**Kick-off: caged multicopter research drone**

A university control institute wants a small multicopter inside a guard cage, so that students can try new attitude controllers indoors without wrecking the machine or the room. It expects ten a year. The first group starts flying this term, so the machine should need little that takes long to set up.

**Handling.** It must pass a 900 mm doorway, stand level by itself on a floor mat and fit under a 750 mm shelf. Ready to fly without payload, it weighs at most 1.7 kg.

**Flight.** It carries 0.3 kg of instruments, which bolt on by four M3 screws on 60 x 64 mm. Full thrust is at least 1.7 times the weight with payload. It hovers without payload for 14 minutes at about 190 W, on the 11.1 V lithium packs that the institute's chargers serve.

**Knocks.** With payload, nothing may break when it meets a wall at 1.5 m/s or drops 0.5 m onto the mat.

**Safety line.** The room has an overhead line, which may let the machine fall freely for 0.8 m before it catches. The machine must hang level from it and yaw without winding it up.

**Stopping.** Someone beside the machine must be able to stop the rotors without reaching into the cage, whatever state the software is in.

**Equipment.** It carries the institute's 65 x 56 mm computer (M2.5 holes on 58 x 49 mm, 5 V, 4 W) and markers for the room's motion capture, with M3 threads. The room is dry and heated.

**Service.** Students change a pack, a propeller or a bent arm with hand tools.

Our workshop and suppliers cover machining, turning, sheet metal, casting, moulding, plastic and metal printing, routing, board assembly and the usual trade in motors, electronics and hardware. Carbon and glass composites come in as stock sections, which we only cut to length.

## Design

**What a catch, a wall and a drop ask**

With payload, and with the parts still to come, I plan on 1.9 kg, or 18.6 N. Full thrust must reach 33 N, since the rotors also lift 40 g of bridle, which lies slack in a knock. A wall at 1.5 m/s brings ½ x 1.9 x 1.5² = 2.1 J, and a 0.5 m drop brings 9.3 J.

The catch depends on what stretches. A stiff line would give a very high peak, so the line ends in 700 mm of 8 mm shock cord at about 0.25 N/mm. After 0.8 m of free fall it stretches 428 mm and pulls 107 N, or 5.7 g. A tumbling machine may hang on one cord, so I size for the whole 107 N upward at a single arm end. Half the length would pull 142 N, and bring that arm past yield.

**Four rotors inside a doorway**

Six 254 mm propellers at the spacing I want, 283 mm, would put the tips 410 mm from the centre and the cage beyond 900 mm. Six 203 mm ones would fit, but give 0.194 m² of disc against 0.203 m² for four of 254 mm, with two more drives to carry. Four it is, 200 mm from the centre. Neighbouring tips pass 29 mm apart, and the blades clear the cage by about 30 mm.

**A cage that bows and springs back**

Hoops round each propeller would be lighter, but leave the boards and pack bare. A cage on gimbals would roll along walls, but needs two rings where there is only 30 mm. I fix a geodesic sphere to the four arm ends: 120 rods, with nodes 375 mm from the centre.

The rods are pultruded carbon tube, 2.5 x 1.5 mm. A solid 2 mm rod has the same section area, 3.14 mm², but less than half the bending stiffness. The tubes total about 25 m, or 121 g. A 205 mm rod bows at about 51 N if its ends turn freely, so a node on five such rods, sloping at 15.9°, holds 5 x 51 x sin 15.9° = 70 N. Bonded ends raise that. I estimate 130 N and 3 J, still to be tested.

**Flattened to stand**

A full sphere would be 756 mm high and would roll. I raise the six nodes round the bottom pole into one plane, 288 mm below the centre, and turn the pole itself inward as a ring on six spokes. The machine is then 672 mm high, and its feet reach at least 180 mm from the centre in every direction. The price is extra node shapes, because the rods near the feet leave the regular angles.

**From the cord's eye to the hub**

Each arm is a 12 x 1 mm tube in 7075, continued beyond the motor by a 10 x 1 mm extension, since the bending moment falls outward. The front extension is red to show heading. Carbon tube would be lighter, but the arms need cross holes and we only cut carbon to length.

At 107 N the arm carries 107 x 320 / 87.8 = 390 MPa where it leaves its root block, against a yield near 500 MPa. The block is milled 7075, bolted between two 1.5 mm centre plates, 18 mm apart, which take the moment as push and pull. Nylon clamps would be simpler here, but they creep and lose bolt pull. Two M4 bolts at 3,000 N hold 6,000 x 0.15 x 18 mm = 16 N m by friction. A catch on four cords makes 9, but on one it makes 107 N x 0.325 m = 35 N m, or 1,930 N at each plate. The joint then slips until the bolts bear, so their holes are only 4.1 mm wide. Each bolt presses on its plate with 965 / (4 x 1.5) = 161 MPa, which 7075 bears easily.

At the motors the loads are small, so printed nylon clamps carry a 2 mm laminate plate. A spring pin through the outer clamp and arm sets the motor's radius and keeps its axis upright.

**Thrust, torque and the pack**

A 10 x 4.5 inch propeller at 7,300 rpm gives about 0.115 x 1.2 x 121.7² x 0.254⁴ = 8.5 N, or 34 N for four. A 2212 outrunner of 920 rpm/V makes 0.0104 N m/A: 0.10 N m steadily at 10 A and 0.15 N m at 15 A. Hovering with payload takes 4.8 N and 0.09 N m from each, so no reducer is needed. The motor's own two ball bearings take the thrust. Each motor has a 20 A speed controller.

With the bridle the machine weighs 1.65 kg, and ideal hover power is 93 W. At 45% overall efficiency, plus 8 W for electronics, that is 215 W, 13% over the 190 W. A 5.5 Ah pack holds 61 Wh, and four fifths of it lasts 13.6 minutes. A 6 Ah pack, no taller but about 35 g heavier, must replace it, with the bridle in 3 mm cord to save 15 g. At 1.67 kg and 219 W, four fifths of its 67 Wh lasts 14.6 minutes.

**A stop that does not trust the code**

A latching button sits under the left arm's end, beyond the blades' 327 mm circle and about 80 mm below them. Its cap ends 366 mm out, where the cage's face lies at 360, so no thumb has to go in; on the arm itself it would sit 25 mm inside. A printed seat on the arm node's cup sinks the cap 1 mm in a rim, and a flat wall that rests on the nodes doesn't reach even the rim. The button's contact opens gates in all four throttle lines, so with the button out, or its lead off, no pulse reaches a speed controller. I put no switch in the motor current, where a fault in the air would mean a crash. In flight the pilot's kill channel stops the pulses.

The power board hangs under the hub and the flight board stands above it on rubber dampers, with the institute's computer on a deck over that. Supply leads run under the arms. Two leads climb through grommets in the centre plates. The button and serial leads have plugs of their own, so no lead carrying 5 V fits their sockets.

**How ten a year shapes the pieces**

- **Cage nodes and clamps:** PA12, printed in nylon powder. There are eleven node shapes with bores in five or six directions, and a mould would need a sliding core for each bore. Closed bores give the rods a floor to stop on.
- **Centre plates:** laser-cut 7075 sheet, with the root bolts' holes reamed.
- **Motor plates, deck and tray:** routed phenolic laminate.
- **Arms and extensions:** sawn from drawn tube. The extension also gets a turned spigot.
- **Motors, propellers, controllers, pack, plugs and screws:** bought.

**Building outward, servicing inward**

Arms, root blocks and extensions are bonded and pinned, then bolted between the plates. Motors, boards, deck and tray follow. The cage grows from the four arm nodes to both poles; its rods stop on their bore floors, so the triangles set the shape without a fixture. Propellers and pack then go in through the openings, and the bridle is tied last.

Rubber sleeves join arms to cage. To change an arm, a student removes pack and propeller, unplugs the leads and draws two root bolts. The arm slides 15 mm inward out of its sleeve and comes out past its node. On the left arm the button is first peeled off its seat; its lead slips out by a slot, and both leave with the arm.

**Check against the brief**

- **Doorway:** met, 776 mm over the cord eyes.
- **Shelf and standing:** met, 672 mm on six feet, with the cords laid down.
- **Mass, 1.7 kg:** not shown. I estimate 1.67 kg, with the bridle and a guessed 40 g for the net, radio switch and buffers, but without a guard below or a stronger pack plug; the masses of all these and of the boards' components have to be worked out, and the whole weighed.
- **Payload and its holes:** met. The tray has the 60 x 64 mm pattern.
- **Thrust, 1.7 times weight:** not shown. 34 N / 19.3 N is 1.76 by calculation, on an estimated coefficient and before the net's drag; if a test falls short, stronger motors must follow.
- **14 minutes at 190 W:** missed by calculation, with 13.6 minutes at 215 W, 13% over the 190 W. The 6 Ah pack and thinner bridle must bring 14.6 minutes, at 219 W; to be tested. The power stays 15% over: drives of 52% overall efficiency must be found, or the institute, not yet asked, must agree. Payload cuts it to 9 to 11 minutes.
- **Wall at 1.5 m/s:** 2.1 J against an estimated 3 J at an ordinary node; to be tested. Square on an arm's end it is probably missed: the tube meets the node's floor after 1 mm, and the nylon there may crush. A rubber buffer behind the tube, in a deeper cup, must take this blow; its travel has to be worked out.
- **0.5 m drop:** the four arms together spring back from about 11 J, against 9.3 J. The root joints slip first, until their bolts bear, so the arms may need levelling afterwards. The blow also puts some 540 N through the rods at the feet, whose buckling has to be worked out. To be tested, above all on one foot.
- **Safety line:** met by calculation for an upward pull, also when a tumbling machine hangs on one cord: the arm then carries 390 MPa against a yield near 500, and the root bolts bear. The root joint slips a little first, so that arm may need levelling afterwards. The pull can also turn along that arm, where the sleeve slides and the cage must hold; this load has to be worked out. To be tested. The shock cord stretches 0.43 m, so the height under the line must be checked. The bridle is tied to hang level, and a swivel frees yaw.
- **Stop:** not yet shown beside the machine. The button itself cuts the pulses and its cap ends 6 mm outside the cage's face, but the speed controllers must then stop the motors by themselves. Their specification must demand that, and a test confirm it. Whether a hard knock, which bows the cage, can press the button is to be tested. Missed in flight, where the kill channel relies on the firmware and its watchdog. A radio switch with its own receiver must cut the same four throttle lines in flight, also when its link fails; its circuit, and how short a fade counts as a failure, have to be worked out.
- **Computer and markers:** met, with 1.25 A at 5 V and four markers placed unevenly. The net must be open enough for the cameras to track them; to be tested.
- **Service:** met for pack and propeller. The change of an arm is to be tested: a side arm's tip must be sprung 7 mm down to pass a cage rod, and a badly bent arm may not slide out of its sleeve; how to free it has to be worked out.
- **Flying this term:** not shown. Printing, milling and cutting need no moulds, but the missing parts hold up release, and their dates have to be set.

Three more weak spots remain. Most openings pass a 115 mm disc, so the cage guards against walls and floor but not hands, and the button must be out before anyone reaches in beyond it. A light net too fine for fingers must close the cage's top and sides, and open for service; whether it is tight enough that no push brings it to the blades, 30 mm behind, is to be tested. The underside stays open, since a net there would brake the rotors' stream, so against a hand from below only the button protects. That hazard stays open: a coarse guard there, and the thrust it costs, must be worked out before release. The cage is glued, so a broken rod is spliced with a sleeve. At full throttle the 60 A pack plug carries slightly more than its rating, if for short bursts only; a plug of higher rating must replace it.

**Blades within reach, and no sure stop in flight**

The model that follows doesn't have the net, the radio switch, the buffers at the arms' ends, the guard below, the stronger pack plug or the 6 Ah pack with its thinner bridle, and each of them holds up its release. I allow 40 g for the first three: 25 for the net and 15 for the rest. The guard and the plug are not yet counted. The pieces drawn add up to 1.57 kg, so that makes 1.6 kg, and the bridle's 3.7 m of cord brings it to 1.65. The larger pack and thinner cord make it 1.67 kg; a catch then pulls 108 N. Mass, power and thrust are to be tested with the net on.

design.py (build123d, millimetres) builds the pieces and their assembly, and ends with product, the parts list, where each made piece names the folder of its shop programs. Its other words: bodies: what moves as one, the first standing still; joins: how the copies of a body hold; joints: a tree, each at 0 in the pose drawn; cables: drawn only; order: each copy with the way it comes from, and how far; show: about six seconds of the product at work; yearly: how many are made in a year; spec: the ratings, loads, sizes and flows of such a product; drives: what moves each axis; tools: tool points with their payload; balances: it walks, flies, swims or balances. Part 1 of 2:

FILE: design.py
"""Research quadrotor in a geodesic guard cage, standing on its six feet under a safety tether."""

import math
from itertools import combinations

from build123d import *


UP = (Align.CENTER, Align.CENTER, Align.MIN)
DOWN = (Align.CENTER, Align.CENTER, Align.MAX)
FLIP = Rot(180, 0, 0)

# Cage: a two-frequency icosahedral sphere, flattened on six feet, its lower pole turned inward
CAGE_R = 375
FOOT_DROP = 288  # centre to the foot nodes
SPOKE_DROP = 220  # centre to where the spokes aim
PAD_D, PAD_H = 9, 6
CENTRE_Z = FOOT_DROP + PAD_H
# One rod bears 30 N or more at its middle, twice the machine's weight.
ROD_D, ROD_WALL, CARBON_DENSITY = 2.5, 0.5, 1.55  # g/cm3
ROD_SETBACK = 4  # a node's centre to the rod's end
SOCKET_D, SOCKET_START, SOCKET_LEAD = 2.8, 3.9, 0.4  # closed bores with room for the glue, a floor to stop on and a lead-in
NODE_D, NODE_TOP, NODE_CORE_D, NODE_WEB, NODE_SLOPE = 23, 3, 10, 1.6, 17
RIB_D, RIB_START, RIB_END = 5.5, 2, 12.5
ARM_NODE_D, ARM_NODE_FLOOR, CUP_D, CUP_DEPTH = 30, 6, 18, 14
EYE_D, EYE_H, EYE_Z, EYE_HOLE, EYE_FLARE = 14, 13, 7.5, 4.6, 0.8
RING_D, RING_BORE, RING_H, RING_WALL, RING_BRIDGE = 80, 58, 14, 1.2, 5.6
RING_DROP = 11  # the ring's middle under the spokes' aim
SPOKE_SETBACK = 33
MOUNT_D, MOUNT_WALL, MOUNT_SQUEEZE = 14, 2.05, 0.2  # rubber sleeve between arm and cage, 0.1 tight on the extension
BARB_H, BARB_L, BARB_DEPTHS = 0.4, 1.5, (4, 9)  # rings in the cup, which bite a quarter of the sleeve's wall

# Airframe; heights count from the plane of the arms
ARM_ANGLES = (0, 90, 180, 270)  # front, left, rear, right
MOTOR_R = 200
ARM_D, ARM_WALL, ARM_START, ARM_L = 12, 1, 34, 196
EXTENSION_D, EXTENSION_WALL, EXTENSION_CHAMFER = 10, 1, 0.3
SPIGOT_D, SPIGOT_L = 9.7, 25  # bonded in the arm, whose drawn bore strays 0.2, with 0.3 of play
EXTENSION_START, EXTENSION_END = ARM_START + ARM_L - SPIGOT_L, CAGE_R - ARM_NODE_FLOOR - 1
EXTENSION_L = EXTENSION_END - EXTENSION_START
CLAMP_L, CLAMP_W, CLAMP_H, CLAMP_GAP, CLAMP_BOLTS = 27, 12, 9, 1.2, 20  # the crown carries the bolts' pull on both sides of the pin's hole
MOTOR_CLAMPS = (-16, 16)
# The root block fills the gap between the centre plates, and hands the arm's moment to them as pull and push.
# Its two bolts stand outside the boards, the deck and the tray, where a straight driver reaches head and nut.
ROOT_R, ROOT_BOLT_PITCH, ROOT_HEAD, ROOT_NECK_W = 57, 21, (10, 30), 15
ROOT_FLOOR, ROOT_CORNER, ROOT_FILLET, ROOT_BORE, ROOT_LEAD = 2, 2.5, 4.5, 12.2, 0.5  # the arm is bonded in with 0.2 of play
ROOT_H, ROOT_TAIL = 2 * CLAMP_H, ROOT_R - ARM_START + ROOT_FLOOR
# Two upright pins through each arm set the motor's radius and keep its axis upright
PIN_D, PIN_L, PIN_WALL, PIN_CHAMFER, PIN_SLOT, PIN_SEAT = 2.5, 16, 0.5, 0.5, 0.3, 2.6  # ISO 8752
ROOT_PIN_R, MOUNT_PIN_R = ARM_START + 2 * PIN_D, MOTOR_R + MOTOR_CLAMPS[1]
M4_CLEAR, M3_CLEAR, M25_CLEAR = 4.1, 3.4, 2.9  # the M4 root bolts fit closely, since they bear when one cord takes the whole catch
PLATE_T = 2  # motor plates, deck and tray
PLATE_TOP = CLAMP_H + PLATE_T
HUB_T = 1.5  # centre plates
HUB_TOP = CLAMP_H + HUB_T
HUB_AF, HUB_CORNER, HUB_BORE = 130, 8, 44
BIG_WINDOW, BIG_WINDOW_D = (27, 46), 18  # cable ways
SMALL_WINDOW, SMALL_WINDOW_D = (51, 23), 12
GROMMET_D, GROMMET_BORE, GROMMET_LIP = 23, 14, 2  # a lead passes with its plug on, 11.7 across the corners
POST_PITCH = (76, 52)
STACK_PITCH = 45  # standard 45 mm board pattern
MOTOR_PLATE, MOTOR_PLATE_CORNER, MOTOR_PLATE_BORE = (42, 30), 5, 8
DECK, DECK_CORNER, DECK_WINDOW, WINDOW_CORNER = (88, 62), 5, (34, 38), 4
TRAY, TRAY_CORNER = (100, 76), 8
PAYLOAD_PITCH, PAYLOAD_DROP = (60, 64), 45  # four M3 holes for the payload's own posts, between which the pack slides out lengthwise
TRAY_WINDOW, TRAY_WINDOWS = (22, 26), (-30, 0, 30)
STRAP_SLOT, STRAP_X, STRAP_W, STRAP_T = (24, 4), 18, 20, 1.5
POST_AF, BOARD_POST_L, DECK_POST_L, TRAY_POST_L = 5.5, 12, 20, 30
DECK_Z = HUB_TOP + DECK_POST_L
TRAY_Z = -HUB_TOP - TRAY_POST_L - PLATE_T

# Motor 2212 with its propeller adapter in one with the bell
MOTOR_D, BASE_H, BASE_WINDOW_D, TUBE_D, TUBE_H, TUBE_BORE = 28, 3.5, 9, 10, 21, 6.5
MOTOR_HOLES = (16, 19)  # standard 16 x 19 M3 pattern
MOTOR_TWIST = 45  # turns the lead exit toward the hub
SHAFT_D, BEARING_D, BEARING_W, BEARING_Z = 3, 8, 4, (1.5, 17)  # 693 bearings
CLIP_D, CLIP_GROOVE, CLIP_T = 6, 2.3, 0.6
STATOR_D, STACK_Z, STACK_H, TEETH = 22, 7.5, 12, 12
YOKE_D, TOOTH_W, SHOE_T, SLOT_GAP = 12.4, 1.5, 0.7, 1.4
COIL_W, COIL_IN, COIL_OUT, COIL_RISE = 3.3, 6.5, 10, 1.6
AIR_GAP, POLES, MAGNET_W, MAGNET_T, FLUX_T = 0.25, 14, 4, 1.6, 1.2
FLUX_Z, CAP_Z, CAP_T, BELL_H = 4.5, 21.5, 2, 26
BELL_WINDOW_D, BELL_WINDOW_R = 5.5, 9.3
SEAT_D, SEAT_Z, STUD_D, STUD_L = 12, 32, 5, 17

# Propeller 10 x 4.5: radius, chord and thickness of its sections
PROP_PITCH, PROP_STEEPEST, PROP_HUB_D, PROP_HUB_H, PROP_BORE = 114, 26, 14, 8, 5.1
BLADE = ((4, 9, 4), (16, 13, 3.6), (32, 22, 2.8), (50, 28, 2.3), (70, 27, 2), (90, 23, 1.6), (108, 17, 1.3), (120, 11, 1), (127, 4, 0.7))
PROP_ANGLES = (145, 140, 145, 115)

# Electrics
BATTERY, BATTERY_EDGE, FOAM_T = (110, 40, 40), 4, 1
BATTERY_PAD = (96, 32)
BATTERY_Z = TRAY_Z - FOAM_T - BATTERY[2] / 2
ESC, ESC_R, ESC_TIES = (44, 24, 8), 110, (-13, 13)
ESC_Z = -(ARM_D + ESC[2]) / 2
BULLET_D, BULLET_L, BULLET_PITCH = 5, 12, 7  # 3.5 mm round contacts in heat shrink
TIE_W, TIE_T, TIE_HEAD = 2.5, 1, (4.7, 5, 3.6)
BOARD_T, BOARD_CORNER, BOARD_HOLE = 1.6, 4, 3.2  # boards
FLIGHT_BOARD, POWER_BOARD = (60, 60), (66, 92)
DAMPER_D, DAMPER_H, DAMPER_STUD, DAMPER_TAP = 8, 8, 6, 4
FLIGHT_Z = HUB_TOP + DAMPER_H
POWER_Z = -HUB_TOP - BOARD_POST_L
XH_SOCKET, XH_PLUG, XH_IN = (7, 10, 6), (7.5, 8.2, 4.2), 5  # JST XH, three ways
BALANCE_SOCKET, BALANCE_PLUG = (7, 12.5, 6), (7.5, 10.7, 4.2)  # JST XH, four ways
ARMING_SOCKET, ARMING_PLUG = (7, 7.5, 6), (7.5, 5.7, 4.2)  # JST XH, two ways, too narrow for a plug that carries 5 V
PH_SOCKET, PH_PLUG, PH_IN = (6, 9.9, 4.8), (6.9, 8.6, 3.4), 4.4  # JST PH, four ways, on the serial lead: too low for an XH plug, too wide for a three-way socket
XT30_SHELL, XT30_NOSE, XT30_IN = (13.7, 10.2, 5.2), (15.8, 8.8, 4.2), 6  # XT30
XT30_PITCH, XT30_PIN_HOLE, XT30_SHOULDER = 5, 1.9, 8.1
XT_SOCKET, XT_PLUG, XT_IN = (18.3, 15.6, 8.2), (22, 13.4, 6), 7  # XT60, the plug with its sheath to grip
XT_PITCH, XT_PIN_HOLE, XT_MOUTH = 7.2, 2.7, 16.4
# Sockets by reference: the edge that they face, and their place along it
FLIGHT_SOCKETS = {"J1": (0, -7), "J2": (90, -7), "J3": (180, -7), "J4": (270, -7), "J5": (180, 7), "J6": (270, 7), "J7": (0, 7), "J8": (90, 7)}
POWER_SOCKETS = {"J6": (180, -8), "J7": (0, -8)}
BATTERY_PORT = (90, -18)  # 23 free on one flank of the plug and the other open, for finger and thumb
BRANCH_PORTS = [(-a % 360, along) for a, along in zip(ARM_ANGLES, (8, 18, 8, 18))]  # the power board hangs face down
COMPUTER, COMPUTER_HOLES, COMPUTER_HOLE_D, COMPUTER_SPACER = (65, 56), (58, 49), 2.75, 3  # HAT pattern
COMPUTER_Z = DECK_Z + PLATE_T + COMPUTER_SPACER
COMPUTER_PORTS = ((0, 12), (0, -12))  # supply and serial
RECEIVER, RECEIVER_R, AERIAL_L = (24, 16, 6), 44, 31
BUTTON, BUTTON_CAP_D, BUTTON_CAP_H = (14, 14, 6), 8, 3
BUTTON_R, BUTTON_DROP, COLLAR_BORE, COLLAR_LEAD, LEAD_TIES = 357, 40, 18.2, 0.4, (255, 305)  # under the left arm's end, its cap outside the cage and 80 below the blades
BOX_FLOOR, BOX_RIM, BOX_WALL, BOX_PLAY = 3, 10, 2, 0.3  # the button's seat, whose rim stands 1 above the cap
SIGNAL_D, BALANCE_D, PHASE_D, BRANCH_D, MAIN_D = 2, 2.6, 2, 2.3, 4.2  # leads: up to three, and four cores of 26 AWG; 20, 18 and 12 AWG
MARKER_D, BEACON_D, MARKER_TAP = 12, 36, 8.5
STALK_D, STALK_RELIEF, STALK_L, MAST_L, MAST_X = 6, (2.2, 1.5), 12, 34, 38
STALK_STUD, STALK_FOOT = 7.5, 7  # two diameters of thread in the plastic ball; through the deck into a post or nut

# Tether; heights count from the cage's centre
CORD_D, BRIDLE_APEX, KNOT_Z, KNOT_D, SWIVEL_Z = 4, 698, 800, 20, 846
# The overhead line ends in a shock cord that pulls 175 N at twice its length, 0.25 N/mm:
# it stops 1.9 kg after a free fall of 0.8 m within 0.43 m, with 107 N.
SHOCK_CORD_D, SHOCK_CORD_L = 8, 700
HOOK_WIRE, HOOK_WIDE, HOOK_RING, HOOK_EYE, HOOK_L, HOOK_RIVET, HOOK_TIP = 4, 21, 10, 7.2, 42.3, 7.2, 23.8


# ---------------------------------------------------------------- layout of the cage

def sphere_directions():
    golden = (1 + math.sqrt(5)) / 2
    corners = [Vector(v).normalized() for a in (1, -1) for b in (1, -1) for v in ((a * golden, 0, b), (b, a * golden, 0), (0, b, a * golden))]
    return corners + [(a + b).normalized() for a, b in combinations(corners, 2) if 40 < a.get_angle(b) < 70]


RADIALS = sphere_directions()
SITES = range(len(RADIALS))
STRUTS = [(i, j) for i, j in combinations(SITES, 2) if RADIALS[i].get_angle(RADIALS[j]) < 40]
NEIGHBOURS = [[a + b - i for a, b in STRUTS if i in (a, b)] for i in SITES]
POLE = min(SITES, key=lambda i: RADIALS[i].Z)
FEET = NEIGHBOURS[POLE]


def site_point(i):
    p = RADIALS[i] * CAGE_R
    return Vector(p.X, p.Y, -SPOKE_DROP if i == POLE else -FOOT_DROP if i in FEET else p.Z)


def by_feet(i):
    return any(j in FEET for j in NEIGHBOURS[i])


def node_kind(i):
    """The nodes at and beside the feet have sockets at angles of their own, and a left and a right form."""
    radial, five = RADIALS[i], len(NEIGHBOURS[i]) == 5
    hand = "Left" if radial.X * radial.Y > 0 else "Right"
    if i == POLE:
        return "Base ring"
    if i in FEET:
        return "Side foot" if five else f"{hand} foot"
    if by_feet(i):
        return "Low five way node" if five else f"{hand} low node" if abs(radial.Y) > abs(radial.X) else f"{hand} waist node"
    if math.isclose(max(abs(radial.X), abs(radial.Y)), 1):
        return "Arm node"
    return "Five way node" if five else "Six way node"


def sites_of(kind):
    return [i for i in SITES if node_kind(i) == kind]


def node_plane(i):
    """z points out of the cage; x points down beside the feet, and elsewhere along a short rod."""
    if i == POLE:
        return Plane.XY.offset(-SPOKE_DROP)
    toward = Vector(0, 0, -1) if by_feet(i) else RADIALS[min(NEIGHBOURS[i])]
    return Plane(site_point(i), x_dir=toward - RADIALS[i] * toward.dot(RADIALS[i]), z_dir=RADIALS[i])


def socket_planes(i):
    """In a node's own coordinates, a plane at its centre for each rod: z along the rod, x out of the cage."""
    ways = [node_plane(i).to_local_coords(site_point(j)).normalized() for j in NEIGHBOURS[i]]
    return [Plane((0, 0, 0), x_dir=Vector(0, 0, 1) - way * way.Z, z_dir=way) for way in ways]


def rod_kind(strut):
    feet = [i for i in strut if i in FEET]
    short = any(len(NEIGHBOURS[i]) == 5 for i in strut)
    if POLE in strut:
        return "Short spoke" if short else "Long spoke"
    if len(feet) == 2 and short:
        return "Sole rod"
    if len(feet) == 1:
        upper = node_kind(sum(strut) - feet[0])
        if short:
            return "End foot rod" if upper == "Low five way node" else "Side foot rod"
        return "Waist foot rod" if "waist" in upper else "Low foot rod"
    return "Short rod" if short else "Long rod"


def struts_of(kind):
    return [strut for strut in STRUTS if rod_kind(strut) == kind]


def rod_ends(strut):
    a, b = map(site_point, strut)
    way = (b - a).normalized()
    first, second = (SPOKE_SETBACK if i == POLE else ROD_SETBACK for i in strut)
    return a + way * first, b - way * second


def rod_length(kind):
    a, b = rod_ends(struts_of(kind)[0])
    return math.floor((b - a).length * 10) / 10


CENTRE = Pos(0, 0, CENTRE_Z)


def node_places(kind):
    return [CENTRE * node_plane(i).location for i in sites_of(kind)]


def rod_places(kind):
    return [CENTRE * Plane((a + b) / 2, z_dir=b - a).location for a, b in map(rod_ends, struts_of(kind))]


# ---------------------------------------------------------------- cage pieces

def tube(d, wall, length):
    with BuildPart() as part:
        with BuildSketch():
            Circle(d / 2)
            Circle(d / 2 - wall, mode=Mode.SUBTRACT)
        extrude(amount=length / 2, both=True)
    return part.part


def rod(kind):
    return tube(ROD_D, ROD_WALL, rod_length(kind))


def make_short_rod():
    return rod("Short rod")


def make_long_rod():
    return rod("Long rod")


def make_sole_rod():
    return rod("Sole rod")


def make_side_foot_rod():
    return rod("Side foot rod")


def make_end_foot_rod():
    return rod("End foot rod")


def make_low_foot_rod():
    return rod("Low foot rod")


def make_waist_foot_rod():
    return rod("Waist foot rod")


def make_short_spoke():
    return rod("Short spoke")


def make_long_spoke():
    return rod("Long spoke")


def cone_drop(r):
    return r * math.tan(math.radians(NODE_SLOPE))


def rod_bore(floor, mouth):
    """Along z: a socket from its floor to its mouth, where it widens to a lead-in."""
    r = SOCKET_D / 2
    with BuildPart() as bore:
        with BuildSketch(Plane.XZ):
            Polygon((0, floor), (r, floor), (r, mouth - SOCKET_LEAD), (r + SOCKET_LEAD, mouth), (r + SOCKET_LEAD, mouth + 2), (0, mouth + 2), align=None)
        revolve(axis=Axis.Z)
    return bore.part


def node(kind):
    """A domed button with a rib round each rod, which is bonded in a closed bore."""
    site = sites_of(kind)[0]
    rim, core, bore = NODE_D / 2, NODE_CORE_D / 2, rod_bore(SOCKET_START, RIB_END)
    with BuildPart() as part:
        with BuildSketch(Plane.XZ):
            with BuildLine():
                dome = TangentArc((0, NODE_TOP), (core + 1, NODE_WEB / 2 - cone_drop(core + 1)), tangent=(1, 0))
                Polyline(dome @ 1, (rim, NODE_WEB / 2 - cone_drop(rim)), (rim, -NODE_WEB / 2 - cone_drop(rim)),
                         (core, -NODE_WEB / 2 - cone_drop(core)), (core - 1, -NODE_TOP - 0.5), (0, -NODE_TOP - 0.5), dome @ 0)
            make_face()
        revolve(axis=Axis.Z)
        for plane in socket_planes(site):
            with BuildSketch(plane.offset(RIB_START)):
                Circle(RIB_D / 2)
            extrude(amount=RIB_END - RIB_START)
        if site in FEET:
            floorward = node_plane(site).to_local_coords(site_point(site) - Vector(0, 0, 1))
            with BuildSketch(Plane(floorward * PAD_H, z_dir=-floorward)):
                Circle(PAD_D / 2)
            extrude(amount=PAD_H - 1)
        with Locations(*socket_planes(site)):
            add(bore, mode=Mode.SUBTRACT)
    return part.part


def make_five_way_node():
    return node("Five way node")


def make_six_way_node():
    return node("Six way node")


def make_low_five_way_node():
    return node("Low five way node")


def make_left_low_node():
    return node("Left low node")


def make_right_low_node():
    return node("Right low node")


def make_left_waist_node():
    return node("Left waist node")


def make_right_waist_node():
    return node("Right waist node")


def make_side_foot():
    return node("Side foot")


def make_left_foot():
    return node("Left foot")


def make_right_foot():
    return node("Right foot")


def make_arm_node():
    """Six bored sockets, a barbed cup for the arm's rubber mount, and a flared eye for the bridle that serves either way up."""
    rim, mouth, bore = ARM_NODE_D / 2, -ARM_NODE_FLOOR - CUP_DEPTH, (MOUNT_D - MOUNT_SQUEEZE) / 2
    barbs = [p for depth in BARB_DEPTHS[::-1] for p in ((bore, mouth + depth), (bore - BARB_H, mouth + depth), (bore, mouth + depth - BARB_L))]
    socket_bore = rod_bore(SOCKET_START, rim)
    with BuildPart() as part:
        with BuildSketch(Plane.XZ) as profile:
            Polygon((0, EYE_H), (0, -ARM_NODE_FLOOR), (bore, -ARM_NODE_FLOOR), *barbs, (bore, mouth + 0.8), (bore + 0.8, mouth), (CUP_D / 2, mouth),
                    (CUP_D / 2, -ARM_NODE_FLOOR), (rim, -RIB_D / 2 - cone_drop(rim)), (rim, RIB_D / 2 - cone_drop(rim)),
                    (EYE_D / 2, 1), (EYE_D / 2, EYE_H), align=None)
            fillet(profile.vertices().group_by(Axis.Y)[-1].sort_by(Axis.X)[-1], 2.5)
        revolve(axis=Axis.Z)
        with Locations(*socket_planes(sites_of("Arm node")[0])):
            add(socket_bore, mode=Mode.SUBTRACT)
        with Locations(Location((0, 0, EYE_Z), (90, 0, 0)), Location((0, 0, EYE_Z), (0, 90, 0))):
            Cylinder(EYE_HOLE / 2, ARM_NODE_D, mode=Mode.SUBTRACT)
        with PolarLocations(EYE_D / 2, 4), Locations(Location((0, 0, EYE_Z), (0, 90, 0))):
            Cone(EYE_HOLE / 2 - 0.2, EYE_HOLE / 2 + EYE_FLARE, 2, align=DOWN, mode=Mode.SUBTRACT)
    return part.part


def make_base_ring():
    """The inturned pole: a channel, open below, with a bored bridge for each spoke."""
    sockets = socket_planes(POLE)
    bore = rod_bore(SPOKE_SETBACK - ROD_SETBACK + SOCKET_START, RING_D / 2 + 1.2)
    with BuildPart() as part:
        with BuildSketch(Plane.XY.offset(-RING_DROP)):
            Circle(RING_D / 2)
            Circle(RING_BORE / 2, mode=Mode.SUBTRACT)
        extrude(amount=RING_H / 2, both=True)
        chamfer(part.edges().group_by(Axis.Z)[-1], 0.6)
        with BuildSketch(Plane.XY.offset(-RING_DROP - RING_H / 2)):
            Circle(RING_D / 2 - RING_WALL)
            Circle(RING_BORE / 2 + RING_WALL, mode=Mode.SUBTRACT)
            for plane in sockets:
                Rectangle(RING_D, RING_BRIDGE, rotation=math.degrees(math.atan2(plane.z_dir.Y, plane.z_dir.X)), align=(Align.MIN, Align.CENTER), mode=Mode.SUBTRACT)
        extrude(amount=RING_H - RING_WALL, mode=Mode.SUBTRACT)
        with Locations(*sockets):
            add(bore, mode=Mode.SUBTRACT)
    return part.part


def make_cage_mount():
    """The barbs keep it in its node; squeezed there, it grips the extension, which a hand can draw out."""
    return tube(MOUNT_D, MOUNT_WALL, CUP_DEPTH)


# ---------------------------------------------------------------- airframe pieces

def grid(pitch_x, pitch_y):
    return [(sx * pitch_x / 2, sy * pitch_y / 2) for sx, sy in ((1, 1), (-1, 1), (-1, -1), (1, -1))]


def turned(x, y, angle):
    v = Vector(x, y).rotate(Axis.Z, angle)
    return v.X, v.Y


CLAMP_HOLES = (-CLAMP_BOLTS / 2, CLAMP_BOLTS / 2)
ROOT_HOLES = [(0, -ROOT_BOLT_PITCH / 2), (0, ROOT_BOLT_PITCH / 2)]
ROOT_BOLTS = [turned(ROOT_R, y, a) for a in ARM_ANGLES for _, y in ROOT_HOLES]
ARM_MIDDLE = ARM_START + ARM_L / 2
ARM_PINS, EXTENSION_PIN = (ROOT_PIN_R - ARM_MIDDLE, MOUNT_PIN_R - ARM_MIDDLE), MOUNT_PIN_R - EXTENSION_START
MOTOR_BOLTS = [(x, y) for x in MOTOR_CLAMPS for y in CLAMP_HOLES]
BASE_TAPS = [(s * MOTOR_HOLES[0] / 2, 0) for s in (1, -1)] + [(0, s * MOTOR_HOLES[1] / 2) for s in (1, -1)]
MOTOR_SCREWS = [turned(x, y, MOTOR_TWIST) for x, y in BASE_TAPS]
POSTS, STACK, COMPUTER_SCREWS = grid(*POST_PITCH), grid(STACK_PITCH, STACK_PITCH), grid(*COMPUTER_HOLES)
BIG_WINDOWS, SMALL_WINDOWS = (grid(2 * x, 2 * y) for x, y in (BIG_WINDOW, SMALL_WINDOW))
PAYLOAD_HOLES = grid(*PAYLOAD_PITCH)
STRAP_SLOTS = grid(2 * STRAP_X, BATTERY[1] + STRAP_SLOT[1] - 1)


def make_arm():
    """Both pin holes lie in one plane."""
    blank = tube(ARM_D, ARM_WALL, ARM_L)
    with BuildPart() as part:
        add(blank)
        with Locations([(0, 0, z) for z in ARM_PINS]):
            Cylinder(PIN_D / 2, 2 * ARM_D, rotation=(0, 90, 0), mode=Mode.SUBTRACT)
    return part.part


def make_root_block():
    """The arm runs along x, and stops on the shoulder in the bore; the bolts stand on x = 0."""
    mouth = ROOT_HEAD[0] / 2
    with BuildPart() as part:
        with BuildSketch() as outline:
            Rectangle(*ROOT_HEAD)
            Rectangle(ROOT_TAIL, ROOT_NECK_W, align=(Align.MAX, Align.CENTER))
            fillet(outline.vertices().group_by(Axis.X)[1].sort_by(Axis.Y)[1:3], ROOT_FILLET)
            fillet([v for v in outline.vertices() if math.isclose(abs(v.Y), ROOT_HEAD[1] / 2) or math.isclose(v.X, -ROOT_TAIL)], ROOT_CORNER)
        extrude(amount=ROOT_H / 2, both=True)
        with Locations(Plane.YZ.offset(mouth)):
            CounterBoreHole(ARM_D / 2 - ARM_WALL, ROOT_BORE / 2, mouth + ROOT_TAIL - ROOT_FLOOR)
        chamfer(part.faces().sort_by(Axis.X)[-1].inner_wires()[0].edges(), ROOT_LEAD)
        with Locations(ROOT_HOLES):
            Hole(M4_CLEAR / 2)
        with Locations((ROOT_PIN_R - ROOT_R, 0)):
            Hole(PIN_D / 2)
    return part.part


def make_extension():
    """From the motor to the cage. Its spigot is bonded into the arm as far as the shoulder, and the mount's pin passes through both."""
    with BuildPart() as part:
        Cylinder(SPIGOT_D / 2, SPIGOT_L, align=UP)
        with Locations((0, 0, SPIGOT_L)):
            Cylinder(EXTENSION_D / 2, EXTENSION_L - SPIGOT_L, align=UP)
        ends = part.edges().filter_by(GeomType.CIRCLE).group_by(Axis.Z)
        chamfer(ends[0] + ends[-1], EXTENSION_CHAMFER)
        Hole(EXTENSION_D / 2 - EXTENSION_WALL)
        with Locations((0, 0, EXTENSION_PIN)):
            Cylinder(PIN_D / 2, 2 * EXTENSION_D, rotation=(0, 90, 0), mode=Mode.SUBTRACT)
    return part.part


def make_button_seat():
    """A collar for the left arm node's cup, which runs along x, and a neck down to an open box for the button, whose back lies on x = 0.
    The lead leaves by a slot, open below, so that the button can be taken off with it."""
    bore, inside = COLLAR_BORE / 2, BUTTON[1] + 2 * BOX_PLAY
    outside = inside + 2 * BOX_WALL
    with BuildPart() as part:
        with BuildSketch(Plane.YZ.offset(-BOX_FLOOR)):
            Circle(bore + BOX_WALL)
            Circle(bore, mode=Mode.SUBTRACT)
        extrude(amount=BOX_FLOOR + BOX_RIM)
        chamfer(part.faces().sort_by(Axis.X)[-1].inner_wires()[0].edges(), COLLAR_LEAD)
        with BuildSketch(Plane.YZ.offset(-BOX_FLOOR)):
            Rectangle(outside, BUTTON_DROP + outside / 2, align=(Align.CENTER, Align.MAX))
            Circle(bore + BOX_WALL / 2, mode=Mode.SUBTRACT)
        extrude(amount=BOX_FLOOR)
        with BuildSketch(Plane.YZ):
            with Locations((0, -BUTTON_DROP)):
                Rectangle(outside, outside)
                Rectangle(inside, inside, mode=Mode.SUBTRACT)
        extrude(amount=BOX_RIM)
        with BuildSketch(Plane.YZ):
            with Locations((0, -BUTTON_DROP)):
                Rectangle(SIGNAL_D + 1, outside, align=(Align.CENTER, Align.MAX))
        extrude(amount=BOX_RIM, both=True, mode=Mode.SUBTRACT)
    return part.part


def make_clamp_half():
    """The tube runs along x; two halves stand a gap apart, so that their bolts squeeze it. The middle hole takes an end of the arm's pin."""
    with BuildPart() as part:
        with BuildSketch(Plane.XY.offset(CLAMP_GAP / 2)):
            RectangleRounded(CLAMP_W, CLAMP_L, 2.5)
            with Locations([(0, y) for y in CLAMP_HOLES]):
                Circle(M3_CLEAR / 2, mode=Mode.SUBTRACT)
            Circle(PIN_SEAT / 2, mode=Mode.SUBTRACT)
        extrude(amount=CLAMP_H - CLAMP_GAP / 2)
        Cylinder(ARM_D / 2, CLAMP_W, rotation=(0, 90, 0), mode=Mode.SUBTRACT)
        chamfer([e for e in part.edges().filter_by(Axis.X) if abs(e.center().Y) < ARM_D / 2 + 0.1 and e.center().Z < CLAMP_GAP], 0.4)
    return part.part


def make_centre_plate():
    with BuildPart() as part:
        with BuildSketch() as outline:
            RegularPolygon(HUB_AF / 2, 8, major_radius=False, rotation=22.5)
            fillet(outline.vertices(), HUB_CORNER)
            Circle(HUB_BORE / 2, mode=Mode.SUBTRACT)
            with Locations(BIG_WINDOWS):
                Circle(BIG_WINDOW_D / 2, mode=Mode.SUBTRACT)
            with Locations(SMALL_WINDOWS):
                Circle(SMALL_WINDOW_D / 2, mode=Mode.SUBTRACT)
        extrude(amount=HUB_T)
        with Locations(ROOT_BOLTS):
            Hole(M4_CLEAR / 2)
        with Locations(POSTS + STACK):
            Hole(M3_CLEAR / 2)
    return part.part


def make_motor_plate():
    with BuildPart() as part:
        with BuildSketch():
            RectangleRounded(*MOTOR_PLATE, MOTOR_PLATE_CORNER)
            Circle(MOTOR_PLATE_BORE / 2, mode=Mode.SUBTRACT)
        extrude(amount=PLATE_T)
        with Locations(MOTOR_BOLTS + MOTOR_SCREWS):
            Hole(M3_CLEAR / 2)
    return part.part


def make_deck():
    with BuildPart() as part:
        with BuildSketch():
            RectangleRounded(*DECK, DECK_CORNER)
            RectangleRounded(*DECK_WINDOW, WINDOW_CORNER, mode=Mode.SUBTRACT)
        extrude(amount=PLATE_T)
        with Locations(POSTS + [(MAST_X, 0)]):
            Hole(M3_CLEAR / 2)
        with Locations(COMPUTER_SCREWS):
            Hole(M25_CLEAR / 2)
    return part.part


def make_battery_tray():
    with BuildPart() as part:
        with BuildSketch():
            RectangleRounded(*TRAY, TRAY_CORNER)
            with Locations([(x, 0) for x in TRAY_WINDOWS]):
                RectangleRounded(*TRAY_WINDOW, WINDOW_CORNER, mode=Mode.SUBTRACT)
            with Locations(STRAP_SLOTS):
                SlotOverall(*STRAP_SLOT, mode=Mode.SUBTRACT)
        extrude(amount=PLATE_T)
        with Locations(POSTS + PAYLOAD_HOLES):
            Hole(M3_CLEAR / 2)
    return part.part


def make_battery_pad():
    with BuildPart() as part:
        with BuildSketch():
            RectangleRounded(*BATTERY_PAD, WINDOW_CORNER)
        extrude(amount=FOAM_T)
    return part.part


def stalk(length):
    """A round post with an M3 stud and a thread relief at each end; its lower shoulder lies on z = 0."""
    neck, relief = STALK_RELIEF[0] / 2, STALK_RELIEF[1]
    with BuildPart() as part:
        Cylinder(STALK_D / 2, length, align=UP)
        for shoulder, stud in ((Plane.XY.offset(length), STALK_STUD), (-Plane.XY, STALK_FOOT)):
            with BuildSketch(shoulder):
                Circle(neck)
            extrude(amount=relief)
            with BuildSketch(shoulder.offset(relief)):
                Circle(1.5)
            extrude(amount=stud - relief)
        ends = part.edges().filter_by(GeomType.CIRCLE).group_by(Axis.Z)
        chamfer(ends[0] + ends[-1], 0.4)
    return part.part


def make_marker_post():
    return stalk(STALK_L)


def make_marker_mast():
    return stalk(MAST_L)


def half_across(size, edge):
    return size[edge // 90 % 2] / 2


def bare_board(size, pin_holes=()):
    with BuildPart() as part:
        with BuildSketch():
            RectangleRounded(*size, BOARD_CORNER)
            with Locations(STACK):
                Circle(BOARD_HOLE / 2, mode=Mode.SUBTRACT)
            for d, places in pin_holes:
                with Locations(places):
                    Circle(d / 2, mode=Mode.SUBTRACT)
        extrude(amount=BOARD_T)
    return part.part


def make_flight_board():
    return bare_board(FLIGHT_BOARD)


def pin_pair(port, setback, pitch):
    edge, along = port
    return [turned(half_across(POWER_BOARD, edge) - setback, along + side * pitch / 2, edge) for side in (1, -1)]


def make_power_board():
    branches = [pin for port in BRANCH_PORTS for pin in pin_pair(port, XT30_SHOULDER, XT30_PITCH)]
    return bare_board(POWER_BOARD, ((XT_PIN_HOLE, pin_pair(BATTERY_PORT, XT_MOUTH, XT_PITCH)), (XT30_PIN_HOLE, branches)))


# ---------------------------------------------------------------- bought: motor and propeller

def make_motor_base():
    with BuildPart() as part:
        with BuildSketch():
            Circle(MOTOR_D / 2 - 1)
            with PolarLocations(MOTOR_D / 2 - 1, 4, 45):
                Circle(BASE_WINDOW_D / 2, mode=Mode.SUBTRACT)
            with Locations(BASE_TAPS):
                Circle(1.5, mode=Mode.SUBTRACT)
        extrude(amount=BASE_H)
        Cylinder(TUBE_D / 2, TUBE_H, align=UP)
        Cylinder(TUBE_BORE / 2, TUBE_H, align=UP, mode=Mode.SUBTRACT)
        Cylinder(BEARING_D / 2, BEARING_Z[0] + BEARING_W, align=UP, mode=Mode.SUBTRACT)
        with Locations((0, 0, BEARING_Z[1])):
            Cylinder(BEARING_D / 2, BEARING_W, align=UP, mode=Mode.SUBTRACT)
    return part.part


def make_motor_bearing():
    with BuildPart() as part:
        Cylinder(BEARING_D / 2, BEARING_W, align=UP)
        Hole(SHAFT_D / 2 + 0.02)
        with BuildSketch(Plane.XY, Plane.XY.offset(BEARING_W)):  # the shields lie back from the rings
            Circle(BEARING_D / 2 - 0.7)
            Circle(SHAFT_D / 2 + 0.7, mode=Mode.SUBTRACT)
        extrude(amount=0.3, both=True, mode=Mode.SUBTRACT)
    return part.part


def make_motor_stator():
    with BuildPart() as part:
        with BuildSketch(Plane.XY.offset(STACK_Z)):
            Circle(STATOR_D / 2)
            Circle(STATOR_D / 2 - SHOE_T, mode=Mode.SUBTRACT)
            with PolarLocations(STATOR_D / 2, TEETH, 180 / TEETH):
                Rectangle(3 * SHOE_T, SLOT_GAP, mode=Mode.SUBTRACT)
            with PolarLocations(0, TEETH):
                Rectangle((STATOR_D - SHOE_T) / 2, TOOTH_W, align=(Align.MIN, Align.CENTER))
            Circle(YOKE_D / 2)
            Circle(TUBE_D / 2, mode=Mode.SUBTRACT)
        extrude(amount=STACK_H)
    return part.part


def make_motor_winding():
    """A coil on each tooth, and the ring of wire that links them under the stack."""
    with BuildPart() as part:
        with BuildSketch(*[Plane.YZ.rotated((0, 0, k * 360 / TEETH)).offset(COIL_IN) for k in range(TEETH)]):
            with Locations((0, STACK_Z + STACK_H / 2)):
                SlotOverall(STACK_H + 2 * COIL_RISE, COIL_W, rotation=90)
                Rectangle(TOOTH_W, STACK_H, mode=Mode.SUBTRACT)
        extrude(amount=COIL_OUT - COIL_IN)
        with BuildSketch(Plane.XY.offset(STACK_Z - COIL_RISE - 0.4)):
            Circle(COIL_IN + 1)
            Circle(COIL_IN - 0.5, mode=Mode.SUBTRACT)
        extrude(amount=1.2)
    return part.part


def make_motor_magnet_ring():
    with BuildPart() as part:
        with BuildSketch(Plane.XY.offset(FLUX_Z)):
            Circle(MOTOR_D / 2)
            Circle(MOTOR_D / 2 - FLUX_T, mode=Mode.SUBTRACT)
        extrude(amount=CAP_Z - FLUX_Z)
        with BuildSketch(Plane.XY.offset(STACK_Z)):
            with PolarLocations(STATOR_D / 2 + AIR_GAP + MAGNET_T / 2, POLES):
                Rectangle(MAGNET_T, MAGNET_W)
        extrude(amount=STACK_H)
    return part.part


def make_motor_bell():
    """The cap over the magnet ring, with air windows, the propeller's seat and its M5 stud."""
    r, inner = MOTOR_D / 2, MOTOR_D / 2 - FLUX_T
    with BuildPart() as part:
        with BuildSketch(Plane.XZ):
            Polygon((SHAFT_D / 2, TUBE_H + 0.1), (SHAFT_D / 2 + 0.7, TUBE_H + 0.1), (SEAT_D / 2 - 1, BELL_H - CAP_T), (inner - 2, BELL_H - CAP_T), (inner, CAP_Z), (r, CAP_Z),
                    (r, CAP_Z + CAP_T), (r - 2.5, BELL_H), (SEAT_D / 2, BELL_H), (SEAT_D / 2, SEAT_Z), (STUD_D / 2, SEAT_Z),
                    (STUD_D / 2, SEAT_Z + STUD_L - 0.6), (STUD_D / 2 - 0.6, SEAT_Z + STUD_L), (0, SEAT_Z + STUD_L), (0, SEAT_Z - 2), (SHAFT_D / 2, SEAT_Z - 2), align=None)
        revolve(axis=Axis.Z)
        with PolarLocations(BELL_WINDOW_R, 6):
            Hole(BELL_WINDOW_D / 2)
    return part.part


CLIP_Z = BEARING_Z[0] - 0.1 - CLIP_T


def make_motor_shaft():
    with BuildPart() as part:
        with Locations((0, 0, 0.2)):
            Cylinder(SHAFT_D / 2, SEAT_Z - 2.2, align=UP)
        with BuildSketch(Plane.XY.offset(CLIP_Z)):
            Circle(SHAFT_D / 2)
            Circle(CLIP_GROOVE / 2, mode=Mode.SUBTRACT)
        extrude(amount=CLIP_T, mode=Mode.SUBTRACT)
    return part.part


def make_motor_clip():
    with BuildPart() as part:
        with BuildSketch(Plane.XY.offset(CLIP_Z)):
            Circle(CLIP_D / 2)
            Circle(CLIP_GROOVE / 2, mode=Mode.SUBTRACT)
            Rectangle(CLIP_D, CLIP_GROOVE - 0.4, align=(Align.MIN, Align.CENTER), mode=Mode.SUBTRACT)
        extrude(amount=CLIP_T)
    return part.part


def make_anticlockwise_propeller():
    """Two twisted blades; the leading edge stands higher."""
    with BuildPart() as blade:
        for r, chord, thick in BLADE:
            twist = min(math.degrees(math.atan(PROP_PITCH / (2 * math.pi * r))), PROP_STEEPEST)
            with BuildSketch(Plane((r, 0, PROP_HUB_H / 2), x_dir=Vector(0, 1, 0).rotate(Axis.X, twist), z_dir=(1, 0, 0))):
                with BuildLine():
                    Spline((-chord / 2, 0), (0.1 * chord, 0.7 * thick), (chord / 2, 0))
                    Spline((chord / 2, 0), (0.1 * chord, -0.3 * thick), (-chord / 2, 0))
                make_face()
        loft()
    with BuildPart() as part:
        Cylinder(PROP_HUB_D / 2, PROP_HUB_H, align=UP)
        with PolarLocations(0, 2):
            add(blade.part)
        Hole(PROP_BORE / 2)
    return part.part


def make_clockwise_propeller():
    return mirror(make_anticlockwise_propeller(), Plane.XZ)


# ---------------------------------------------------------------- bought: electrics

def make_battery():
    with BuildPart() as part:
        Box(*BATTERY)
        fillet(part.edges().filter_by(Axis.X), BATTERY_EDGE)
        chamfer(part.faces().filter_by(Axis.X).edges(), 1.5)
    return part.part


def make_battery_strap():
    """Hook-and-loop tape round the battery and over the tray, about the battery's centre."""
    width, height = BATTERY[1], BATTERY[2] + FOAM_T + PLATE_T
    with BuildPart() as part:
        for grow, mode in ((STRAP_T, Mode.ADD), (0, Mode.SUBTRACT)):
            with BuildSketch(Plane.YZ) as loop:
                with Locations((0, (FOAM_T + PLATE_T) / 2)):
                    Rectangle(width + 2 * grow, height + 2 * grow)
                fillet(loop.vertices().group_by(Axis.Y)[0], BATTERY_EDGE + grow)
                fillet(loop.vertices().group_by(Axis.Y)[-1], 0.5 + grow)
            extrude(amount=STRAP_W / 2, both=True, mode=mode)
    return part.part


def make_speed_controller():
    """A sleeved board: the capacitor points to the hub, the three motor contacts to the motor."""
    with BuildPart() as part:
        Box(*ESC)
        fillet(part.edges().filter_by(Axis.X), 2)
        with BuildSketch(Plane.YZ.offset(-ESC[0] / 2)):
            Circle(ESC[2] / 2 - 0.5)
        extrude(amount=-6)
        with BuildSketch(Plane.YZ.offset(ESC[0] / 2)):
            with GridLocations(BULLET_PITCH, 0, 3, 1):
                Circle(BULLET_D / 2)
        extrude(amount=BULLET_L)
    return part.part


def make_cable_tie():
    """Drawn round the arm, which runs along x, and the speed controller under it."""
    half, r, corner = ESC[1] / 2, ARM_D / 2, 2
    top, bottom = ESC_Z + ESC[2] / 2 - corner, ESC_Z - ESC[2] / 2 + corner
    lean = math.atan2(half - corner, -top) + math.acos((r - corner) / math.hypot(half - corner, top))
    ny, nz = math.sin(lean), -math.cos(lean)
    with BuildPart() as part:
        for grow, mode in ((TIE_T, Mode.ADD), (0, Mode.SUBTRACT)):
            big, small, y = r + grow, corner + grow, half - corner
            with BuildSketch(Plane.YZ):
                with BuildLine():
                    crown = RadiusArc((0, big), (big * ny, big * nz), big)
                    slope = Line(crown @ 1, (y + small * ny, top + small * nz))
                    shoulder = RadiusArc(slope @ 1, (y + small, top), small)
                    side = Line(shoulder @ 1, (y + small, bottom))
                    heel = RadiusArc(side @ 1, (y, bottom - small), small)
                    Line(heel @ 1, (0, bottom - small))
                    mirror(about=Plane.YZ)
                make_face()
            extrude(amount=TIE_W / 2, both=True, mode=mode)
        with Locations((0, 0, bottom - corner)):
            Box(*TIE_HEAD, align=DOWN)
    return part.part


def make_lead_tie():
    """Drawn round the extension, which runs along x, and the button's lead under it."""
    r, lead = EXTENSION_D / 2, SIGNAL_D / 2
    nz = -(r - lead) / (r + lead)
    ny = math.sqrt(1 - nz ** 2)
    with BuildPart() as part:
        for grow, mode in ((TIE_T, Mode.ADD), (0, Mode.SUBTRACT)):
            big, small = r + grow, lead + grow
            with BuildSketch(Plane.YZ):
                with BuildLine():
                    crown = ThreePointArc((-big * ny, big * nz), (0, big), (big * ny, big * nz))
                    heel = ThreePointArc((small * ny, small * nz - r - lead), (0, -r - lead - small), (-small * ny, small * nz - r - lead))
                    Line(crown @ 1, heel @ 0)
                    Line(heel @ 1, crown @ 0)
                make_face()
            extrude(amount=TIE_W / 2, both=True, mode=mode)
        with Locations((0, 0, -r - SIGNAL_D - 0.1)):
            Box(*TIE_HEAD, align=DOWN)
    return part.part


def socket(size, plug, depth):
    """Its mouth lies on x = 0 and faces +x; it stands on z = 0. Two cut corners key the plug."""
    with BuildPart() as part:
        Box(*size, align=(Align.MAX, Align.CENTER, Align.MIN))
        with BuildSketch(Plane.YZ.shift_origin((0, 0, size[2] / 2))):
            add(keyed(*plug[1:]))
        extrude(amount=-depth, mode=Mode.SUBTRACT)
    return part.part


def keyed(width, height):
    with BuildSketch() as section:
        Rectangle(width, height)
        chamfer(section.vertices().group_by(Axis.X)[-1], height / 4)
    return section.sketch


def plug(size, body, depth):
    """In its socket's coordinates, pushed home."""
    with BuildPart() as part:
        with BuildSketch(Plane.YZ.shift_origin((0, 0, size[2] / 2))):
            add(keyed(*body[1:]))
        extrude(amount=-depth)
        Box(body[0] - depth, size[1], size[2], align=(Align.MIN, Align.CENTER, Align.MIN))
    return part.part


def make_signal_socket():
    return socket(XH_SOCKET, XH_PLUG, XH_IN)


def make_signal_plug():
    return plug(XH_SOCKET, XH_PLUG, XH_IN)


def make_arming_socket():
    return socket(ARMING_SOCKET, ARMING_PLUG, XH_IN)


def make_arming_plug():
    return plug(ARMING_SOCKET, ARMING_PLUG, XH_IN)


def make_serial_socket():
    return socket(PH_SOCKET, PH_PLUG, PH_IN)


def make_serial_plug():
    return plug(PH_SOCKET, PH_PLUG, PH_IN)


def make_battery_socket():
    return socket(XT_SOCKET, XT_PLUG, XT_IN)


def make_battery_plug():
    return plug(XT_SOCKET, XT_PLUG, XT_IN)


def make_balance_plug():
    return plug(BALANCE_SOCKET, BALANCE_PLUG, XH_IN)


def make_branch_socket():
    """The live half has the covered contacts, in a nose over which the plug's shell goes."""
    return mirror(plug(XT30_SHELL, XT30_NOSE, XT30_IN), Plane.YZ)


def make_branch_plug():
    return mirror(socket(XT30_SHELL, XT30_NOSE, XT30_IN), Plane.YZ)


def make_grommet():
    """Its groove takes a plate that lies on z = 0."""
    with BuildPart() as part:
        with Locations((0, 0, -GROMMET_LIP), (0, 0, HUB_T)):
            Cylinder(GROMMET_D / 2, GROMMET_LIP, align=UP)
        fillet(part.edges().filter_by(GeomType.CIRCLE), 0.4 * GROMMET_LIP)
        Cylinder(BIG_WINDOW_D / 2, HUB_T, align=UP)
        Hole(GROMMET_BORE / 2)
    return part.part


def make_computer():
    """A single-board computer: processor under its heat sink, radio, pin header and USB socket."""
    with BuildPart() as part:
        with BuildSketch():
            RectangleRounded(*COMPUTER, 3)
            with Locations(COMPUTER_SCREWS):
                Circle(COMPUTER_HOLE_D / 2, mode=Mode.SUBTRACT)
        extrude(amount=BOARD_T)
        for at, size in (((-4, 2), (20, 20, 3)), ((-22, 10), (11, 13, 1.8)), ((0, 24.5), (51, 5, 8.5)), ((-25.5, -8), (14, 13, 7)), ((-8, -22.5), (15, 11, 6)), ((14, -12), (12, 12, 1.5))):
            with Locations((*at, BOARD_T)):
                Box(*size, align=UP)
        with Locations((-4, 2, BOARD_T + 3)), GridLocations(0, 3.7, 1, 6):
            Box(20, 1.5, 5, align=UP)
    return part.part


def make_receiver():
    with BuildPart() as part:
        Box(*RECEIVER, align=UP)
        fillet(part.edges().filter_by(Axis.Z), 2)
        chamfer(part.edges().group_by(Axis.Z)[-1], 0.8)
    return part.part


def make_arming_button():
    with BuildPart() as part:
        Box(*BUTTON, align=UP)
        fillet(part.edges().filter_by(Axis.Z), 2)
        Cylinder(BUTTON_CAP_D / 2, BUTTON[2] + BUTTON_CAP_H, align=UP)
        fillet(part.edges().group_by(Axis.Z)[-1], 1)
    return part.part


def marker(d):
    """A reflective ball with a flat and an M3 thread on z = 0."""
    with BuildPart() as part:
        with Locations((0, 0, math.sqrt(d ** 2 - STALK_D ** 2) / 2)):
            Sphere(d / 2)
        split(bisect_by=Plane.XY)
        Cylinder(1.5, MARKER_TAP, align=UP, mode=Mode.SUBTRACT)
    return part.part


def make_marker():
    return marker(MARKER_D)


def make_yellow_marker():
    return marker(BEACON_D)


# ---------------------------------------------------------------- bought: fasteners and tether

def button_screw(d, length):
    """ISO 7380."""
    head, height = {2.5: (4.7, 1.4), 3: (5.7, 1.65), 4: (7.6, 2.2)}[d]
    with BuildPart() as part:
        with BuildSketch(Plane.XZ):
            with BuildLine():
                shank = Polyline((0.38 * d, height), (0, height), (0, -length), (d / 2, -length), (d / 2, 0), (head / 2, 0), (head / 2, 0.25))
                RadiusArc(shank @ 1, shank @ 0, -d)
            make_face()
        revolve(axis=Axis.Z)
        with BuildSketch(Plane.XY.offset(height)):
            RegularPolygon(d / 3.2, 6, major_radius=False)
        extrude(amount=-d / 3, mode=Mode.SUBTRACT)
    return part.part


def hexagon(d, af, height, collar=0):
    """A nut or a threaded post; a lock nut has a collar for its nylon insert."""
    with BuildPart() as part:
        with BuildSketch():
            RegularPolygon(af / 2, 6, major_radius=False)
        extrude(amount=height)
        if collar:
            with Locations((0, 0, height)):
                Cone(0.47 * af, 0.4 * af, collar, align=UP)
        Hole(d / 2)
    return part.part


def sleeve(outside, bore, height):
    with BuildPart() as part:
        Cylinder(outside / 2, height, align=UP)
        Hole(bore / 2)
    return part.part


def make_spring_pin():
    with BuildPart() as part:
        Cylinder(PIN_D / 2, PIN_L)
        chamfer(part.edges().filter_by(GeomType.CIRCLE), PIN_CHAMFER, PIN_WALL / 2)
        Hole(PIN_D / 2 - PIN_WALL)
        Box(PIN_SLOT, PIN_D, PIN_L, align=(Align.CENTER, Align.MAX, Align.CENTER), mode=Mode.SUBTRACT)
    return part.part


def make_damper():
    with BuildPart() as part:
        Cylinder(DAMPER_D / 2, DAMPER_H, align=UP)
        Cylinder(1.5, DAMPER_STUD, align=DOWN)
        with Locations((0, 0, DAMPER_H)):
            Hole(1.5, DAMPER_TAP)
    return part.part


SWIVEL_EYE_Z, SWIVEL_EYE_WIRE = -2.1 * HOOK_WIRE - 0.1 - HOOK_RING / 2, 0.8 * HOOK_WIRE


def make_bridle_knot():
    """The turns that gather the four cords, and their bight through the swivel's eye."""
    bend, high = (SWIVEL_EYE_WIRE + CORD_D) / 2 + 0.03, SWIVEL_Z + SWIVEL_EYE_Z - (HOOK_RING + SWIVEL_EYE_WIRE) / 2 - KNOT_Z
    with BuildPart() as part:
        with BuildLine(Plane.YZ):
            crown = CenterArc((0, high), bend, 0, 180)
            Line((bend, 0), crown @ 0)
            Line(crown @ 1, (-bend, 0))
        with BuildSketch(Plane((0, bend, 0))):
            Circle(CORD_D / 2)
        sweep()
        with Locations([(0, 0, k * 0.9 * CORD_D) for k in range(-2, 3)]):
            Torus((KNOT_D - CORD_D) / 2 - 1, CORD_D / 2)
    return part.part


def make_swivel_hook():
    small, big = (HOOK_EYE + HOOK_WIRE) / 2, (HOOK_WIDE - HOOK_WIRE) / 2
    high = HOOK_L - 1.5 * HOOK_WIRE - big
    turn = 180 + 2 * math.degrees(math.atan2(big - small, high - HOOK_EYE / 2))
    with BuildPart() as part:
        with BuildLine(Plane.XZ):
            Line((small, HOOK_RIVET), (small, high))
            top = CenterArc((small - big, high), big, 0, turn)
            end = CenterArc((0, HOOK_EYE / 2), small, turn, 360 - turn)
            Line(top @ 1, end @ 0)
            Line(end @ 1, (small, HOOK_RIVET - 0.1))
        with BuildSketch(Plane((small, 0, HOOK_RIVET))):
            Circle(HOOK_WIRE / 2)
        sweep()
        with Locations((0, 0, -1.3 * HOOK_WIRE)):  # the boss in which the eye turns
            Cylinder(0.9 * HOOK_WIRE, 1.55 * HOOK_WIRE, align=UP)
        Cylinder(0.35 * HOOK_WIRE + 0.05, 3 * HOOK_WIRE, mode=Mode.SUBTRACT)
    return part.part

def make_swivel_eye():
    with BuildPart() as part:
        with Locations(Location((0, 0, SWIVEL_EYE_Z), (90, 0, 0))):
            Torus((HOOK_RING + SWIVEL_EYE_WIRE) / 2, SWIVEL_EYE_WIRE / 2)
        with Locations((0, 0, 0.25 * HOOK_WIRE + 0.05)):
            Cylinder(0.6 * HOOK_WIRE, 0.4 * HOOK_WIRE, align=UP)  # riveted head inside the hook
            Cylinder(0.35 * HOOK_WIRE, 2 * HOOK_WIRE, align=DOWN)
    return part.part


# ---------------------------------------------------------------- places

def hub(points, z):
    return [CENTRE * Pos(x, y, z) for x, y in points]


def at_edge(size, edge, along):
    """A socket's mouth, in its board's coordinates."""
    return Rot(0, 0, edge) * Pos(half_across(size, edge), along, BOARD_T)


ARMS = [CENTRE * Rot(0, 0, a) for a in ARM_ANGLES]
ALONG = Rot(0, 90, 0)
MOUNTS = [arm * Pos(MOTOR_R, 0, 0) for arm in ARMS]
MOTORS = [mount * Pos(0, 0, PLATE_TOP) * Rot(0, 0, MOTOR_TWIST) for mount in MOUNTS]
PROPS = [mount * Pos(0, 0, PLATE_TOP + SEAT_Z) * Rot(0, 0, pose - a) for mount, a, pose in zip(MOUNTS, ARM_ANGLES, PROP_ANGLES)]
CLAMPS = [mount * Pos(x, 0, 0) for mount in MOUNTS for x in MOTOR_CLAMPS]
EXTENSIONS = [arm * Pos(EXTENSION_START, 0, 0) * ALONG for arm in ARMS]
FLIGHT, POWER, SBC = CENTRE * Pos(0, 0, FLIGHT_Z), CENTRE * Pos(0, 0, POWER_Z) * FLIP, CENTRE * Pos(0, 0, COMPUTER_Z)
SOCKETS = ([FLIGHT * at_edge(FLIGHT_BOARD, *place) for place in FLIGHT_SOCKETS.values()]
           + [POWER * at_edge(POWER_BOARD, *place) for place in POWER_SOCKETS.values()]
           + [SBC * at_edge(COMPUTER, *place) for place in COMPUTER_PORTS])
FLIGHT_SUPPLY, RADIO, FLIGHT_SERIAL, ARMING, TO_FLIGHT, TO_COMPUTER, COMPUTER_SUPPLY, COMPUTER_SERIAL = range(4, len(SOCKETS))  # after the four throttle sockets
SOCKET_KINDS = [{ARMING: "Arming", FLIGHT_SERIAL: "Serial", COMPUTER_SERIAL: "Serial"}.get(k, "Signal") for k in range(len(SOCKETS))]
SIGNAL_PLACES, SERIAL_PLACES = ([place for place, its in zip(SOCKETS, SOCKET_KINDS) if its == kind] for kind in ("Signal", "Serial"))
XT60, *BRANCHES = (POWER * at_edge(POWER_BOARD, *place) for place in (BATTERY_PORT, *BRANCH_PORTS))
BALANCE = CENTRE * Pos(BATTERY[0] / 2 - 12, BATTERY[1] / 2, BATTERY_Z) * Rot(-90, 0, 0)  # for the charger; it lies along the pack's side
BUTTON_SEAT = ARMS[1] * Pos(BUTTON_R, 0, 0)
DECK_TOP = DECK_Z + PLATE_T

if __name__ == "__main__":
    short_rod, long_rod, sole_rod = make_short_rod(), make_long_rod(), make_sole_rod()
    side_foot_rod, end_foot_rod, low_foot_rod, waist_foot_rod = make_side_foot_rod(), make_end_foot_rod(), make_low_foot_rod(), make_waist_foot_rod()
    short_spoke, long_spoke = make_short_spoke(), make_long_spoke()
    five_way, six_way, low_five_way, arm_node = make_five_way_node(), make_six_way_node(), make_low_five_way_node(), make_arm_node()
    left_low, right_low, left_waist, right_waist = make_left_low_node(), make_right_low_node(), make_left_waist_node(), make_right_waist_node()
    side_foot, left_foot, right_foot = make_side_foot(), make_left_foot(), make_right_foot()
    cage_mount, arm_tube, extension, clamp_half = make_cage_mount(), make_arm(), make_extension(), make_clamp_half()
    root_block, spring_pin, lead_tie = make_root_block(), make_spring_pin(), make_lead_tie()
    centre_plate, motor_plate, marker_post, small_marker = make_centre_plate(), make_motor_plate(), make_marker_post(), make_marker()
    base, bearing, stator, winding = make_motor_base(), make_motor_bearing(), make_motor_stator(), make_motor_winding()
    magnet_ring, bell, shaft, clip = make_motor_magnet_ring(), make_motor_bell(), make_motor_shaft(), make_motor_clip()
    clockwise, anticlockwise = make_clockwise_propeller(), make_anticlockwise_propeller()
    controller, tie, strap, damper = make_speed_controller(), make_cable_tie(), make_battery_strap(), make_damper()
    signal_socket, signal_plug, branch_socket, branch_plug, grommet = make_signal_socket(), make_signal_plug(), make_branch_socket(), make_branch_plug(), make_grommet()
    serial_socket, serial_plug = make_serial_socket(), make_serial_plug()
    root_bolt, root_nut = button_screw(4, 30), hexagon(4, 7, 3.2, 1.8)
    motor_bolt, motor_screw, post_screw = (button_screw(3, length) for length in (25, 5, 6))
    board_screw, computer_screw = button_screw(3, 5), button_screw(2.5, 10)
    lock_nut, prop_nut, computer_nut = hexagon(3, 5.5, 2.4, 1.6), hexagon(5, 8, 4.7, 1.5), hexagon(2.5, 5, 2, 0.75)
    board_post, deck_post, tray_post = (hexagon(3, POST_AF, length) for length in (BOARD_POST_L, DECK_POST_L, TRAY_POST_L))
    prop_washer, washer, spacer = sleeve(10, 5.3, 1), sleeve(7, 3.2, 0.5), sleeve(5, 2.7, COMPUTER_SPACER)

    assembly = Compound(children=[
        *[place * centre_plate for place in hub([(0, 0)], -HUB_TOP) + hub([(0, 0)], CLAMP_H)],  # Centre plate
        *[place * grommet for z in (-HUB_TOP, CLAMP_H) for place in hub(BIG_WINDOWS[::2], z)],  # Grommet
        *[place * FLIP * clamp_half for place in CLAMPS],  # Clamp half
        *[place * clamp_half for place in CLAMPS],  # Clamp half
        *[arm * Pos(ARM_MIDDLE, 0, 0) * ALONG * arm_tube for arm in ARMS],  # Arm
        *[arm * Pos(ROOT_R, 0, 0) * root_block for arm in ARMS],  # Root block
        *[arm * Pos(r, 0, 0) * spring_pin for r in (ROOT_PIN_R, MOUNT_PIN_R) for arm in ARMS],  # Arm pin
        EXTENSIONS[0] * extension,  # Front extension-1
        *[place * extension for place in EXTENSIONS[1:]],  # Extension
        *[arm * Pos(CAGE_R - ARM_NODE_FLOOR - CUP_DEPTH / 2, 0, 0) * ALONG * cage_mount for arm in ARMS],  # Cage mount
        *[mount * Pos(0, 0, CLAMP_H) * motor_plate for mount in MOUNTS],  # Motor plate
